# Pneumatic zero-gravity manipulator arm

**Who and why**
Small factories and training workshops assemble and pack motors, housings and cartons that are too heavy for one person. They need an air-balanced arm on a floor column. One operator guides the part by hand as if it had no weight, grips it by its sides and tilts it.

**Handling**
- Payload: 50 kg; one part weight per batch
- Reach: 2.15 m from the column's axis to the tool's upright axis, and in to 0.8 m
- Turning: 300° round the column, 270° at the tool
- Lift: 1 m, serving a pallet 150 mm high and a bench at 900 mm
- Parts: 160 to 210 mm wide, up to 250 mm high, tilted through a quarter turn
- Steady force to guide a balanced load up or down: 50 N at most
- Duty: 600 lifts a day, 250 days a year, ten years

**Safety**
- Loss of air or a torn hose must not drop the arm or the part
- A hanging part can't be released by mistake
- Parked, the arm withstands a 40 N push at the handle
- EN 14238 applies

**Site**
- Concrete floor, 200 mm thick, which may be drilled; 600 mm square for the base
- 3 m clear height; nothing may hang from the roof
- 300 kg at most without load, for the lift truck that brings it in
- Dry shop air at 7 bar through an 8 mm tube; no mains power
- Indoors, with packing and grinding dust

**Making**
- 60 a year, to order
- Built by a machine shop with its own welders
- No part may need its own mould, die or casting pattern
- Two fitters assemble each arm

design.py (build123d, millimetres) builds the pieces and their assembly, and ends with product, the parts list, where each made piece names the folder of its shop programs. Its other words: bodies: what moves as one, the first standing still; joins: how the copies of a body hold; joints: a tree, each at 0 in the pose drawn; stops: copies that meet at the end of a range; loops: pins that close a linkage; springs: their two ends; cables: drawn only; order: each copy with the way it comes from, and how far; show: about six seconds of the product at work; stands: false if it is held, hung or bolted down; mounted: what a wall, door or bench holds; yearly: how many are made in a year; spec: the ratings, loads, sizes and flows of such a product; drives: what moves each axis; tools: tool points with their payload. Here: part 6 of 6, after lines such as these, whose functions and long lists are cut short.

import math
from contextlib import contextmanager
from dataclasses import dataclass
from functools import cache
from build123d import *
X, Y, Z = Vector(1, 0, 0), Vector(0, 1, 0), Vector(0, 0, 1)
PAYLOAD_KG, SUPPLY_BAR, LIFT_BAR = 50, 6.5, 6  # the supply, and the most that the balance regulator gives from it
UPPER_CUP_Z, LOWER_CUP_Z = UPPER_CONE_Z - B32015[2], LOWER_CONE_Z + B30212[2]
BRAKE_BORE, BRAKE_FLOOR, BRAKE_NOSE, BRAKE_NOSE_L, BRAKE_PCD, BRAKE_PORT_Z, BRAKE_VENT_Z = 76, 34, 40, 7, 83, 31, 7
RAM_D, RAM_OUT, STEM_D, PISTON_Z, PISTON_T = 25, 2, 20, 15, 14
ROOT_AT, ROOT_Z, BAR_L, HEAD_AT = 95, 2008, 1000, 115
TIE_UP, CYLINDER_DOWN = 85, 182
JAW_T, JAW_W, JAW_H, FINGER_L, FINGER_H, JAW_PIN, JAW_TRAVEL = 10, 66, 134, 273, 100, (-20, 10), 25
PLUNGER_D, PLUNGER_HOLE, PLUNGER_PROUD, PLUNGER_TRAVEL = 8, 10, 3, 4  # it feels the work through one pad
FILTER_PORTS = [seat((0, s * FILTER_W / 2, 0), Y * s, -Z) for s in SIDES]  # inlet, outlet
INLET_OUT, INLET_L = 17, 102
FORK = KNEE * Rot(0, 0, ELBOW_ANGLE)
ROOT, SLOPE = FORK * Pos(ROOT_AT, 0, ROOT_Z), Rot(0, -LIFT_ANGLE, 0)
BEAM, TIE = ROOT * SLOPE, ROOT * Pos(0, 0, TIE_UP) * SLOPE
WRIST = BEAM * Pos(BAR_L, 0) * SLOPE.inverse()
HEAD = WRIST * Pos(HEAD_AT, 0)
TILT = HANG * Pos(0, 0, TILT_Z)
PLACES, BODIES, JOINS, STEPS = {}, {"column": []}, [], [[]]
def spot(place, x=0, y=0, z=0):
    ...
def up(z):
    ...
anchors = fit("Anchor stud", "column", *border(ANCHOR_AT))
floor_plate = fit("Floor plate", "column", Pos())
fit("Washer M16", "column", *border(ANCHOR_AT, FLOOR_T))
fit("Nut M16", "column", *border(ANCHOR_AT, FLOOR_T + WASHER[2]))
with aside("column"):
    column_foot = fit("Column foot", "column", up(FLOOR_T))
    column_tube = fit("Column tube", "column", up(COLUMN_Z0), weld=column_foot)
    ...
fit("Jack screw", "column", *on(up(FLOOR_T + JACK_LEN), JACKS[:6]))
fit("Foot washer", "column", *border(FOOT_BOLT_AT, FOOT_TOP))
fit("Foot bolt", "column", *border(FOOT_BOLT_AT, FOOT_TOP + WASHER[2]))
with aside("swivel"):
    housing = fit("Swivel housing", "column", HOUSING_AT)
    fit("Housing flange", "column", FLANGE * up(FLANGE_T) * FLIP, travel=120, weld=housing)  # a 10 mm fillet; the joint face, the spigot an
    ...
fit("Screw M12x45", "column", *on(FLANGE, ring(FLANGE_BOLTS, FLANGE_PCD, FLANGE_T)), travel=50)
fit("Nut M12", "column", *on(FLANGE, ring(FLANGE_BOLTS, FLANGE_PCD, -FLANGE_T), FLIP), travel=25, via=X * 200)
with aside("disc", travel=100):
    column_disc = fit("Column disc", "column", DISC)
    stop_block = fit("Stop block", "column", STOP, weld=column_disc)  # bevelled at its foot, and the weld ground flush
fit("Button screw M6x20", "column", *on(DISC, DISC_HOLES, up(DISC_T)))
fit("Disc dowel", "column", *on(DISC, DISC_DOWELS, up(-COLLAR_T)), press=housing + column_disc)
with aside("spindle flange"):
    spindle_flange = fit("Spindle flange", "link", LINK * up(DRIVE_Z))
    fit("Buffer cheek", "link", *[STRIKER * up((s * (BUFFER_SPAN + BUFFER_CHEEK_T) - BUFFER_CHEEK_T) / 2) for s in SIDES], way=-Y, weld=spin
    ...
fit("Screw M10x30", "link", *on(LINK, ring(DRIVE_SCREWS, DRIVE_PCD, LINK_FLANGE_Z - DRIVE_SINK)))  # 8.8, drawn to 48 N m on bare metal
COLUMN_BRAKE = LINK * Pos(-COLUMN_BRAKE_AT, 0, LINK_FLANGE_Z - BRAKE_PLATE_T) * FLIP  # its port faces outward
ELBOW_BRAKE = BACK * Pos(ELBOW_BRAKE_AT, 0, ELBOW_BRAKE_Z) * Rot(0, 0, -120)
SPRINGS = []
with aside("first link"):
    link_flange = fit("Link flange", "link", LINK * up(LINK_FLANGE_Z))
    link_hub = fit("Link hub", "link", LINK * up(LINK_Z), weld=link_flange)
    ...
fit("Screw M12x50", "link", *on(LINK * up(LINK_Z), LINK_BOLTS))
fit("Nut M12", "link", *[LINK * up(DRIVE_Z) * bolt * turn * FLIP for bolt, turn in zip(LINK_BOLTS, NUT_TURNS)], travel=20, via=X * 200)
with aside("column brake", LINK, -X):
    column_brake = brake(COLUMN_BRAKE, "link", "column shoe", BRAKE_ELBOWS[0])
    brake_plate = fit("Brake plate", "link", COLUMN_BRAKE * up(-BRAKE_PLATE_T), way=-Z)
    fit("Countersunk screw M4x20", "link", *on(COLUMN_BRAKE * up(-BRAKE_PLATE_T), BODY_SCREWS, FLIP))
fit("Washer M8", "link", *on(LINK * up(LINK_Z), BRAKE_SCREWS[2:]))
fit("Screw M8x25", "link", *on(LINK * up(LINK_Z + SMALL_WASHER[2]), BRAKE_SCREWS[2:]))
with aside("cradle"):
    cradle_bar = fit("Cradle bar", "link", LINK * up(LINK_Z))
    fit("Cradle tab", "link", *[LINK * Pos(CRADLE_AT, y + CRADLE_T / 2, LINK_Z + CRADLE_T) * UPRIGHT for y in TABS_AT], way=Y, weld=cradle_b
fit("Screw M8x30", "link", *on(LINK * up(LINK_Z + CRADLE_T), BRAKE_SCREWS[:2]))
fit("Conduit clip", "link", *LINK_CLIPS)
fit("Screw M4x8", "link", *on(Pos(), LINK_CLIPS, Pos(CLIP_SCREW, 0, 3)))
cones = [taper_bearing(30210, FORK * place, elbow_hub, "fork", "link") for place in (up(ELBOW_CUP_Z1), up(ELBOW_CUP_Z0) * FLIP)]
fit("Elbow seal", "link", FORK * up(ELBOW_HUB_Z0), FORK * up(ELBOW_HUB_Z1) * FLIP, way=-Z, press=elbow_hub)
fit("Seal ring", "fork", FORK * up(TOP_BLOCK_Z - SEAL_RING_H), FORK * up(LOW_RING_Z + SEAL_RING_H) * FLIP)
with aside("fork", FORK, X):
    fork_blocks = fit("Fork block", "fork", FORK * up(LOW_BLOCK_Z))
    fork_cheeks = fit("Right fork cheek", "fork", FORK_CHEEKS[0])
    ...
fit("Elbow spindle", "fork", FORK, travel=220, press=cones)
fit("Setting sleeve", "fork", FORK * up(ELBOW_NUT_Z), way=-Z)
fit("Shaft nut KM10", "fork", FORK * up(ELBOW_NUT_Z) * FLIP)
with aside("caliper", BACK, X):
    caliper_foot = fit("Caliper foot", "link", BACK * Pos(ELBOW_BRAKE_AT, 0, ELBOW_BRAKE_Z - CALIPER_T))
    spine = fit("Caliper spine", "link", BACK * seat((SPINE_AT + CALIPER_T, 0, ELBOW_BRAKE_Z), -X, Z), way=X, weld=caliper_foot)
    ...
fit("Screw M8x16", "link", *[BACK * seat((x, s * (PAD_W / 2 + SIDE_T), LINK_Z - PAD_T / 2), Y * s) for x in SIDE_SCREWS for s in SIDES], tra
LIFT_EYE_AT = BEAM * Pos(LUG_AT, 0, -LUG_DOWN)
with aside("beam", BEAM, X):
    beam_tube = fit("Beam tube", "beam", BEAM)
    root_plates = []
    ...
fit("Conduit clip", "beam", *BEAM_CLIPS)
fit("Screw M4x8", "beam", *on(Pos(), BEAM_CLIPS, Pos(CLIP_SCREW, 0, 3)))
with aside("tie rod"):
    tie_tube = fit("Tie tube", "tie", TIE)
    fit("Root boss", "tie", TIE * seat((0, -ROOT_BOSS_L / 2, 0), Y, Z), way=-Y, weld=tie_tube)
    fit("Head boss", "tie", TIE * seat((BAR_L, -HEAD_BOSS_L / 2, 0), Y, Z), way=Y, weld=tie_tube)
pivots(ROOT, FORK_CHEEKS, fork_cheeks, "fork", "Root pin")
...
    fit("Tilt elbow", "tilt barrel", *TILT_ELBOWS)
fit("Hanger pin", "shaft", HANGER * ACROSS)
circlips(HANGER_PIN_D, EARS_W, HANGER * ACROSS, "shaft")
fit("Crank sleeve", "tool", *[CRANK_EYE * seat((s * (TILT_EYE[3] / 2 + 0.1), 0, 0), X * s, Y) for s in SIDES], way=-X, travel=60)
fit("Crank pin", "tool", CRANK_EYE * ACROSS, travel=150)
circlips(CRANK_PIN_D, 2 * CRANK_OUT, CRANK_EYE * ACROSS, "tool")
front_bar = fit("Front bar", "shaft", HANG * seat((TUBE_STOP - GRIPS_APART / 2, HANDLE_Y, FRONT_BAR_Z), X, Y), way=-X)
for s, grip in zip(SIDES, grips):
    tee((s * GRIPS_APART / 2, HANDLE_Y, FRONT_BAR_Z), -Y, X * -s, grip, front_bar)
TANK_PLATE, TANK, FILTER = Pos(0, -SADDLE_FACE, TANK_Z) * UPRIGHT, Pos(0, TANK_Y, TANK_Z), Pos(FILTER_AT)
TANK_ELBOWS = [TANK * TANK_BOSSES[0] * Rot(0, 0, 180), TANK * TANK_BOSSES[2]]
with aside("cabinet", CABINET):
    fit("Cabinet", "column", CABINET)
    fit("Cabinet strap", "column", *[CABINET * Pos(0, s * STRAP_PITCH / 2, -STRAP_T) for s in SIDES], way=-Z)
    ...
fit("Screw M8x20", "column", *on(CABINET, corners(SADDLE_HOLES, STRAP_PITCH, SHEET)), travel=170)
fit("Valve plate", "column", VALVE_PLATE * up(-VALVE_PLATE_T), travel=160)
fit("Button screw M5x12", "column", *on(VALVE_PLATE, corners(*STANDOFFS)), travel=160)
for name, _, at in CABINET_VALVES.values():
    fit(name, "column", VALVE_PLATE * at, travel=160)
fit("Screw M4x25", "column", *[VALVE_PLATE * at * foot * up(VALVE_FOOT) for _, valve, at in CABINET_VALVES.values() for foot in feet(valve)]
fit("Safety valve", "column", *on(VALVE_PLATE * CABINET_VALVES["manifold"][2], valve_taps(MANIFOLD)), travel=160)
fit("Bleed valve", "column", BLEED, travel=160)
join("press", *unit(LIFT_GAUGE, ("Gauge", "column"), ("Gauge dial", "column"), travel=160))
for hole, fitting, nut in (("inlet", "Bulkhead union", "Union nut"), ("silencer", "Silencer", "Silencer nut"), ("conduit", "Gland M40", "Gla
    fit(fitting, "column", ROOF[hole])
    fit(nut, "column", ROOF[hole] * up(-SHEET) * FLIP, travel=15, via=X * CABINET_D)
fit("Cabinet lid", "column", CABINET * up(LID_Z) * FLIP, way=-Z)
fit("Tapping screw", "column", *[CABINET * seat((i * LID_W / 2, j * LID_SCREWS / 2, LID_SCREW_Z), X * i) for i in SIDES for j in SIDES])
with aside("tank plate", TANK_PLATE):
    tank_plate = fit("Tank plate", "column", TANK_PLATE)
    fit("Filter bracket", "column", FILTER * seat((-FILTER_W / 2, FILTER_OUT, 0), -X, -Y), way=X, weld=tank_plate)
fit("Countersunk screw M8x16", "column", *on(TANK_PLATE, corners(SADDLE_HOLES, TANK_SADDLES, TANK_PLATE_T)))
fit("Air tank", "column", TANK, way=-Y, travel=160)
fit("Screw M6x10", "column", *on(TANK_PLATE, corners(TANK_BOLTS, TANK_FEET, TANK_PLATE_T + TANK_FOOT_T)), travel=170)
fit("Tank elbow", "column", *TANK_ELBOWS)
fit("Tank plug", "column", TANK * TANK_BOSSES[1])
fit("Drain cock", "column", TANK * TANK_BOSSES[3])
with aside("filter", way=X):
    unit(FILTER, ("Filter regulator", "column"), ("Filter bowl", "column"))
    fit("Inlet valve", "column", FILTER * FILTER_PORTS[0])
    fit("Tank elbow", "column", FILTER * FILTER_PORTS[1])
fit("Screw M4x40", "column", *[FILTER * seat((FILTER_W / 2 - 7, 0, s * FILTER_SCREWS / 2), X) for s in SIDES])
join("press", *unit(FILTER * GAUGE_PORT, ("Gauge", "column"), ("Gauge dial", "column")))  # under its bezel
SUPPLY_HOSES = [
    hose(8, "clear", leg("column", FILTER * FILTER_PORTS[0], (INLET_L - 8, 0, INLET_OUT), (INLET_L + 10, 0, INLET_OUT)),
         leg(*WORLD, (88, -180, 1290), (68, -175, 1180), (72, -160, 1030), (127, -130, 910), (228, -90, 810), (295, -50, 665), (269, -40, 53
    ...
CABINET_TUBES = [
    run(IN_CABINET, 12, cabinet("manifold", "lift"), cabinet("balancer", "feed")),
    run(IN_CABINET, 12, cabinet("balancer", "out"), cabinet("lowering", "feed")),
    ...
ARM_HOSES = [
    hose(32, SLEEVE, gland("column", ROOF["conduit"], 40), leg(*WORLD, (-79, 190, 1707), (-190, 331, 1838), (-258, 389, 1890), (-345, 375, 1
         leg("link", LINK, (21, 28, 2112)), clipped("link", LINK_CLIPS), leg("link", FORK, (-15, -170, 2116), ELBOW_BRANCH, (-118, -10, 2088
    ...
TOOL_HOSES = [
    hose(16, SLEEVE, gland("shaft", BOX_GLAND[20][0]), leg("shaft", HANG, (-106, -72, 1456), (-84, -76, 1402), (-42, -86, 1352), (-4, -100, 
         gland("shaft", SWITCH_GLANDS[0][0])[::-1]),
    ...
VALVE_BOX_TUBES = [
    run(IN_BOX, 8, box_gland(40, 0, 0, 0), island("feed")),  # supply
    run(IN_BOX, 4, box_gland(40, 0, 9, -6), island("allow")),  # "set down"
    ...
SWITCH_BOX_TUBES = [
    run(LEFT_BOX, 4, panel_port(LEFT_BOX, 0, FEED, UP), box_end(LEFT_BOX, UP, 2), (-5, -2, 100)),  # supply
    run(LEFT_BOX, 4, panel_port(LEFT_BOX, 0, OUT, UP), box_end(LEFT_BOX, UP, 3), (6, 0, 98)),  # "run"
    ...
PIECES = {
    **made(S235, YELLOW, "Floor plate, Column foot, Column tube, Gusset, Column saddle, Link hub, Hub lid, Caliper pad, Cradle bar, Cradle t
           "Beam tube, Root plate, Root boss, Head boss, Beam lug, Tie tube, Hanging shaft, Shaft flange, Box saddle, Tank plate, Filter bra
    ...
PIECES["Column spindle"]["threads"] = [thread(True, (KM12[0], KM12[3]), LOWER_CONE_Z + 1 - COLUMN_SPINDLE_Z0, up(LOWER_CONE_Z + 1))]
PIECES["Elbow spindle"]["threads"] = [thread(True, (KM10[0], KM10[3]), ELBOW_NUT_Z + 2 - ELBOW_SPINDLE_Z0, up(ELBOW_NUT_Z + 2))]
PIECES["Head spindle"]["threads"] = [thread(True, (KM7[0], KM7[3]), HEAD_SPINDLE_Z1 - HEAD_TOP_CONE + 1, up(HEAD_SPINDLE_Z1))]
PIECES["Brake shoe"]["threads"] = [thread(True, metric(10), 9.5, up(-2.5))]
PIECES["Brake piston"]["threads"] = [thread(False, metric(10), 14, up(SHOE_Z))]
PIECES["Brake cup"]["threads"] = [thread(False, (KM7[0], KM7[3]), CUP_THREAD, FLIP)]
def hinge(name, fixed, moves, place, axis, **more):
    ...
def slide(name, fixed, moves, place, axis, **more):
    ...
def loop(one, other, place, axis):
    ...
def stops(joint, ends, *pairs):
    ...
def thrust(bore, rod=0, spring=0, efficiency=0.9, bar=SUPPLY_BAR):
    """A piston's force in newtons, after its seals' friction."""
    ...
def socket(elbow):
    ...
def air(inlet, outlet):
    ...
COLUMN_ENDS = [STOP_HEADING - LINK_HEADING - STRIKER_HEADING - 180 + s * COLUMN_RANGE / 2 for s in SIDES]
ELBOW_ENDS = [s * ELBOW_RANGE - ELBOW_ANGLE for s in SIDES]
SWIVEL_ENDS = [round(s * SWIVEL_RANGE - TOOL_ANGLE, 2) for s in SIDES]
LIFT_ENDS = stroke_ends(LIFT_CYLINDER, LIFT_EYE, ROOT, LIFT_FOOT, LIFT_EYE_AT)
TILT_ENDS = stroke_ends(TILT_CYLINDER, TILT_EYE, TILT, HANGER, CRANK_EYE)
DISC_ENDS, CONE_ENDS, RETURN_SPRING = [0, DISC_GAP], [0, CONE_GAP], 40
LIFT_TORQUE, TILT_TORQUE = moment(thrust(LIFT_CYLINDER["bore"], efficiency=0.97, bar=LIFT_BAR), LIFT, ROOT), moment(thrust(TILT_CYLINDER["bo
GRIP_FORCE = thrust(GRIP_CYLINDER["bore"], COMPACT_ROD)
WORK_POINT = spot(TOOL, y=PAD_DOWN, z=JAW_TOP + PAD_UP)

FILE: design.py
# Air only, 6.5 bar: no motor, board or wire. Shop line > slide valve and check valve > filter regulator > tank > manifold, with a safety valve at 8 bar.
# Lift: pilot regulators (empty 3.3 bar, loaded 5.5 bar) > selector > balance regulator > lowering valve > lock-up valve > lift block > lift check valve > hose-break valve > rear port.
#   The selector is detented: "loaded" latches it, and only "empty" or "no load" resets it, so a signal that is lost leaves the part balanced.
#   Unpiloted, the lowering valve leaves only its throttle open, and the arm sinks at 0.15 m/s at most, as it does with a part at "empty"; "loaded" or "no load" opens it.
#   The shuttle block joins these signals. The rod side breathes through a throttle too.
#   The check valve on the cylinder is held open by the brake valve's "run" outlet: parked, without air or with the conduit torn off, it traps the cylinder's air.
#   The hose-break valve shuts at 400 l/min, 1.3 times the flow at the rated speed: 0.46 m/s loaded, 0.7 m/s empty. A broken lift line passes 1180 l/min or more.
#   The balance regulator vents through the throttle on the cabinet's roof, set to 340 l/min at the loaded pressure, so that venting after a lost part doesn't shut that valve.
#   The lock-up valve senses "run" too, and shuts when the supply falls under 5.4 bar.
#   To let the arm down by hand, the lift block's bleed valve is opened a little and the check valve's button is held; the block's gauge shows the pressure.
# Brakes: the left toggle pilots the brake valve. "Run" lets the column's and the elbow's brake go; parked, or without air, their springs apply them.
#   The valve's other outlet applies the head brake, which only keeps the tool from turning while it is parked.
# Tilt: one thumb lever on each box > the island's 5/3 valve > flow controls; the tool stays where it is when both are let go.
# Grip and release each take both hands: the right bottom lever feeds the left top lever (grip) and the left bottom lever (release).
#   The check valve in the grip cylinder's port keeps the jaws shut if the air or a tube fails; only pressure in the opening line lifts it. All sensors are fed ahead of it.
#   Grip line > part valve in the left jaw > indicator and right toggle > "loaded": the loaded pressure needs a part that is gripped. "Empty" has a feed of its own from the supply.
#   "No load" is the island's OR of the opening line and of grip line > part valve without a part > end switch: the jaws are open, or have shut on nothing.
#   Release is joined by the island's AND element to the set-down valve, which passes only at "run" and while the lift cylinder holds less than 3.6 bar.
# The main conduit holds lift 12, supply 8, two brake tubes 6 and six signals 4; the left box's conduit five tubes 4, the right one's four,
# the one between the boxes two, and the gripper's two tubes 6 and three tubes 4.
# Tubes are drawn only into the conduits' mouths
product = {
    "name": "Pneumatic zero-gravity manipulator",
    "yearly": 60,
    "pieces": PIECES,
    "bodies": BODIES,
    "joins": JOINS,
    "joints": [
        # column, elbow and swivel stand plumb, so that no weight turns them: they are swung by hand, and parked by their brakes, which are drawn let go
        hinge("column", "column", "link", up(UPPER_CUP_Z), Z, range=COLUMN_ENDS),
        hinge("elbow", "link", "fork", FORK * up(ROOT_Z), Z, range=ELBOW_ENDS),
        hinge("lift", "fork", "beam", ROOT, -Y, range=LIFT_ENDS),
        hinge("wrist", "beam", "head", WRIST, Y),
        hinge("tie root", "fork", "tie", TIE, -Y),
        hinge("lift foot", "fork", "lift barrel", LIFT, -Y),
        slide("lift stroke", "lift barrel", "lift rod", LIFT, Z),
        hinge("swivel", "head", "shaft", HEAD, Z, range=SWIVEL_ENDS),
        hinge("tilt", "shaft", "tool", TILT, X, range=TILT_ENDS),
        hinge("tilt hanger", "shaft", "tilt barrel", HANGER, X),
        slide("tilt stroke", "tilt barrel", "tilt rod", TILTER, Z),
        slide("grip", "tool", "right jaw", JAWS["right jaw"], X, range=[-JAW_TRAVEL, JAW_TRAVEL]),
        slide("left jaw", "tool", "left jaw", JAWS["left jaw"], X),
        hinge("rocker", "tool", "rocker", ROCKER, Z),
        *[hinge(f"{side} link", "rocker", f"{side} link", pin, Z) for side, pin in ROCKER_PINS.items()],
        slide("part sensor", "left jaw", "plunger", PART_SENSOR, Z, range=[0, PLUNGER_TRAVEL], holds_by="load"),
        slide("column brake", "link", "column shoe", COLUMN_BRAKE, Z, range=DISC_ENDS),
        slide("elbow brake", "link", "elbow shoe", ELBOW_BRAKE, Z, range=DISC_ENDS),
        slide("head brake", "head", "cone", HEAD_BRAKE, -Z, range=CONE_ENDS),
    ],
    "loops": [
        loop("tie", "head", WRIST * up(TIE_UP), Y),
        loop("lift rod", "beam", LIFT_EYE_AT, Y),
        loop("tilt rod", "tool", CRANK_EYE, X),
        *[loop(f"{side} link", f"{side} jaw", JAWS[f"{side} jaw"] * Pos(*JAW_PIN, JAW_T), Z) for side in ROCKER_PINS],
    ],
    "stops": [
        *stops("column", COLUMN_ENDS, *[striker + stop_block] * 2),
        *stops("elbow", ELBOW_ENDS, *[[buffer, side] for buffer, side in zip(elbow_buffers, caliper_sides[::-1])]),
        # lift and tilt end inside their cylinders, where the pistons reach the caps
        *stops("swivel", SWIVEL_ENDS, *[stop_screw + swivel_buffer] * 2),
        *stops("grip", (-JAW_TRAVEL, JAW_TRAVEL), grip_cylinder, grip_cylinder),
        *stops("part sensor", (0, PLUNGER_TRAVEL), part_valve, part_valve),
        *stops("column brake", DISC_ENDS, column_brake[1:2] + brake_plate, column_brake[2:] + column_disc),
        *stops("elbow brake", DISC_ENDS, elbow_brake[1:2] + caliper_foot, elbow_brake[2:] + elbow_disc),
        *stops("head brake", CONE_ENDS, head_brake, brake_cone + brake_cup),
    ],
    "drives": [
        # the operator's hand leads the lift, and the cylinder carries the weight; it has no brake, and is parked on the air that the check valve traps
        {"joint": "lift", "by": lift_cylinder[1::2], "rated": LIFT_TORQUE, "peak": LIFT_TORQUE, "speed": 20},
        {"joint": "tilt", "by": tilt_cylinder[1::2], "rated": TILT_TORQUE, "peak": TILT_TORQUE, "speed": 25},
        {"joint": "grip", "by": grip_cylinder, "rated": GRIP_FORCE, "peak": GRIP_FORCE, "speed": 50},
        # air lets the disc brakes go; their springs press with 1870 N, which holds 128 N m at the column and 105 N m at the elbow
        *[{"joint": joint, "by": parts[:2], "rated": thrust(BRAKE_BORE, RAM_D), "peak": thrust(BRAKE_BORE, RAM_D), "speed": 20} for joint, parts in (("column brake", column_brake), ("elbow brake", elbow_brake))],
        {"joint": "head brake", "by": head_brake, "rated": thrust(40, spring=RETURN_SPRING), "peak": thrust(40, spring=RETURN_SPRING), "speed": 20},
    ],
    "springs": SPRINGS,
    # the load hangs between both pads
    "tools": [{"on": pads[0], "at": WORK_POINT, "payload_kg": PAYLOAD_KG}],
    "cables": SUPPLY_HOSES + CABINET_TUBES + ARM_HOSES + TOOL_HOSES + VALVE_BOX_TUBES + SWITCH_BOX_TUBES,
    "order": STEPS[0],
    "show": [
        {"move": {"lift": -15, "grip": JAW_TRAVEL}, "seconds": 1},
        {"move": {"grip": -15}, "seconds": 0.8},
        {"move": {"lift": 18, "elbow": 45, "tilt": 40}, "seconds": 1.8},
        {"move": {"column": -40, "swivel": 70, "tilt": TILT_ENDS[1]}, "seconds": 2},
        {"move": {"column": 0, "elbow": 0, "lift": 0, "swivel": 0, "tilt": 45}, "seconds": 1.8},
    ],
    "stands": False,
    "mounted": floor_plate + anchors,
    "spec": {
        "grams": 277000,
        "flows": [
            air(spot(FILTER * FILTER_PORTS[0], INLET_L - 4, 0, INLET_OUT), socket(FILTER * FILTER_PORTS[1])),
            air(*[socket(elbow) for elbow in TANK_ELBOWS]),
        ],
    },
}
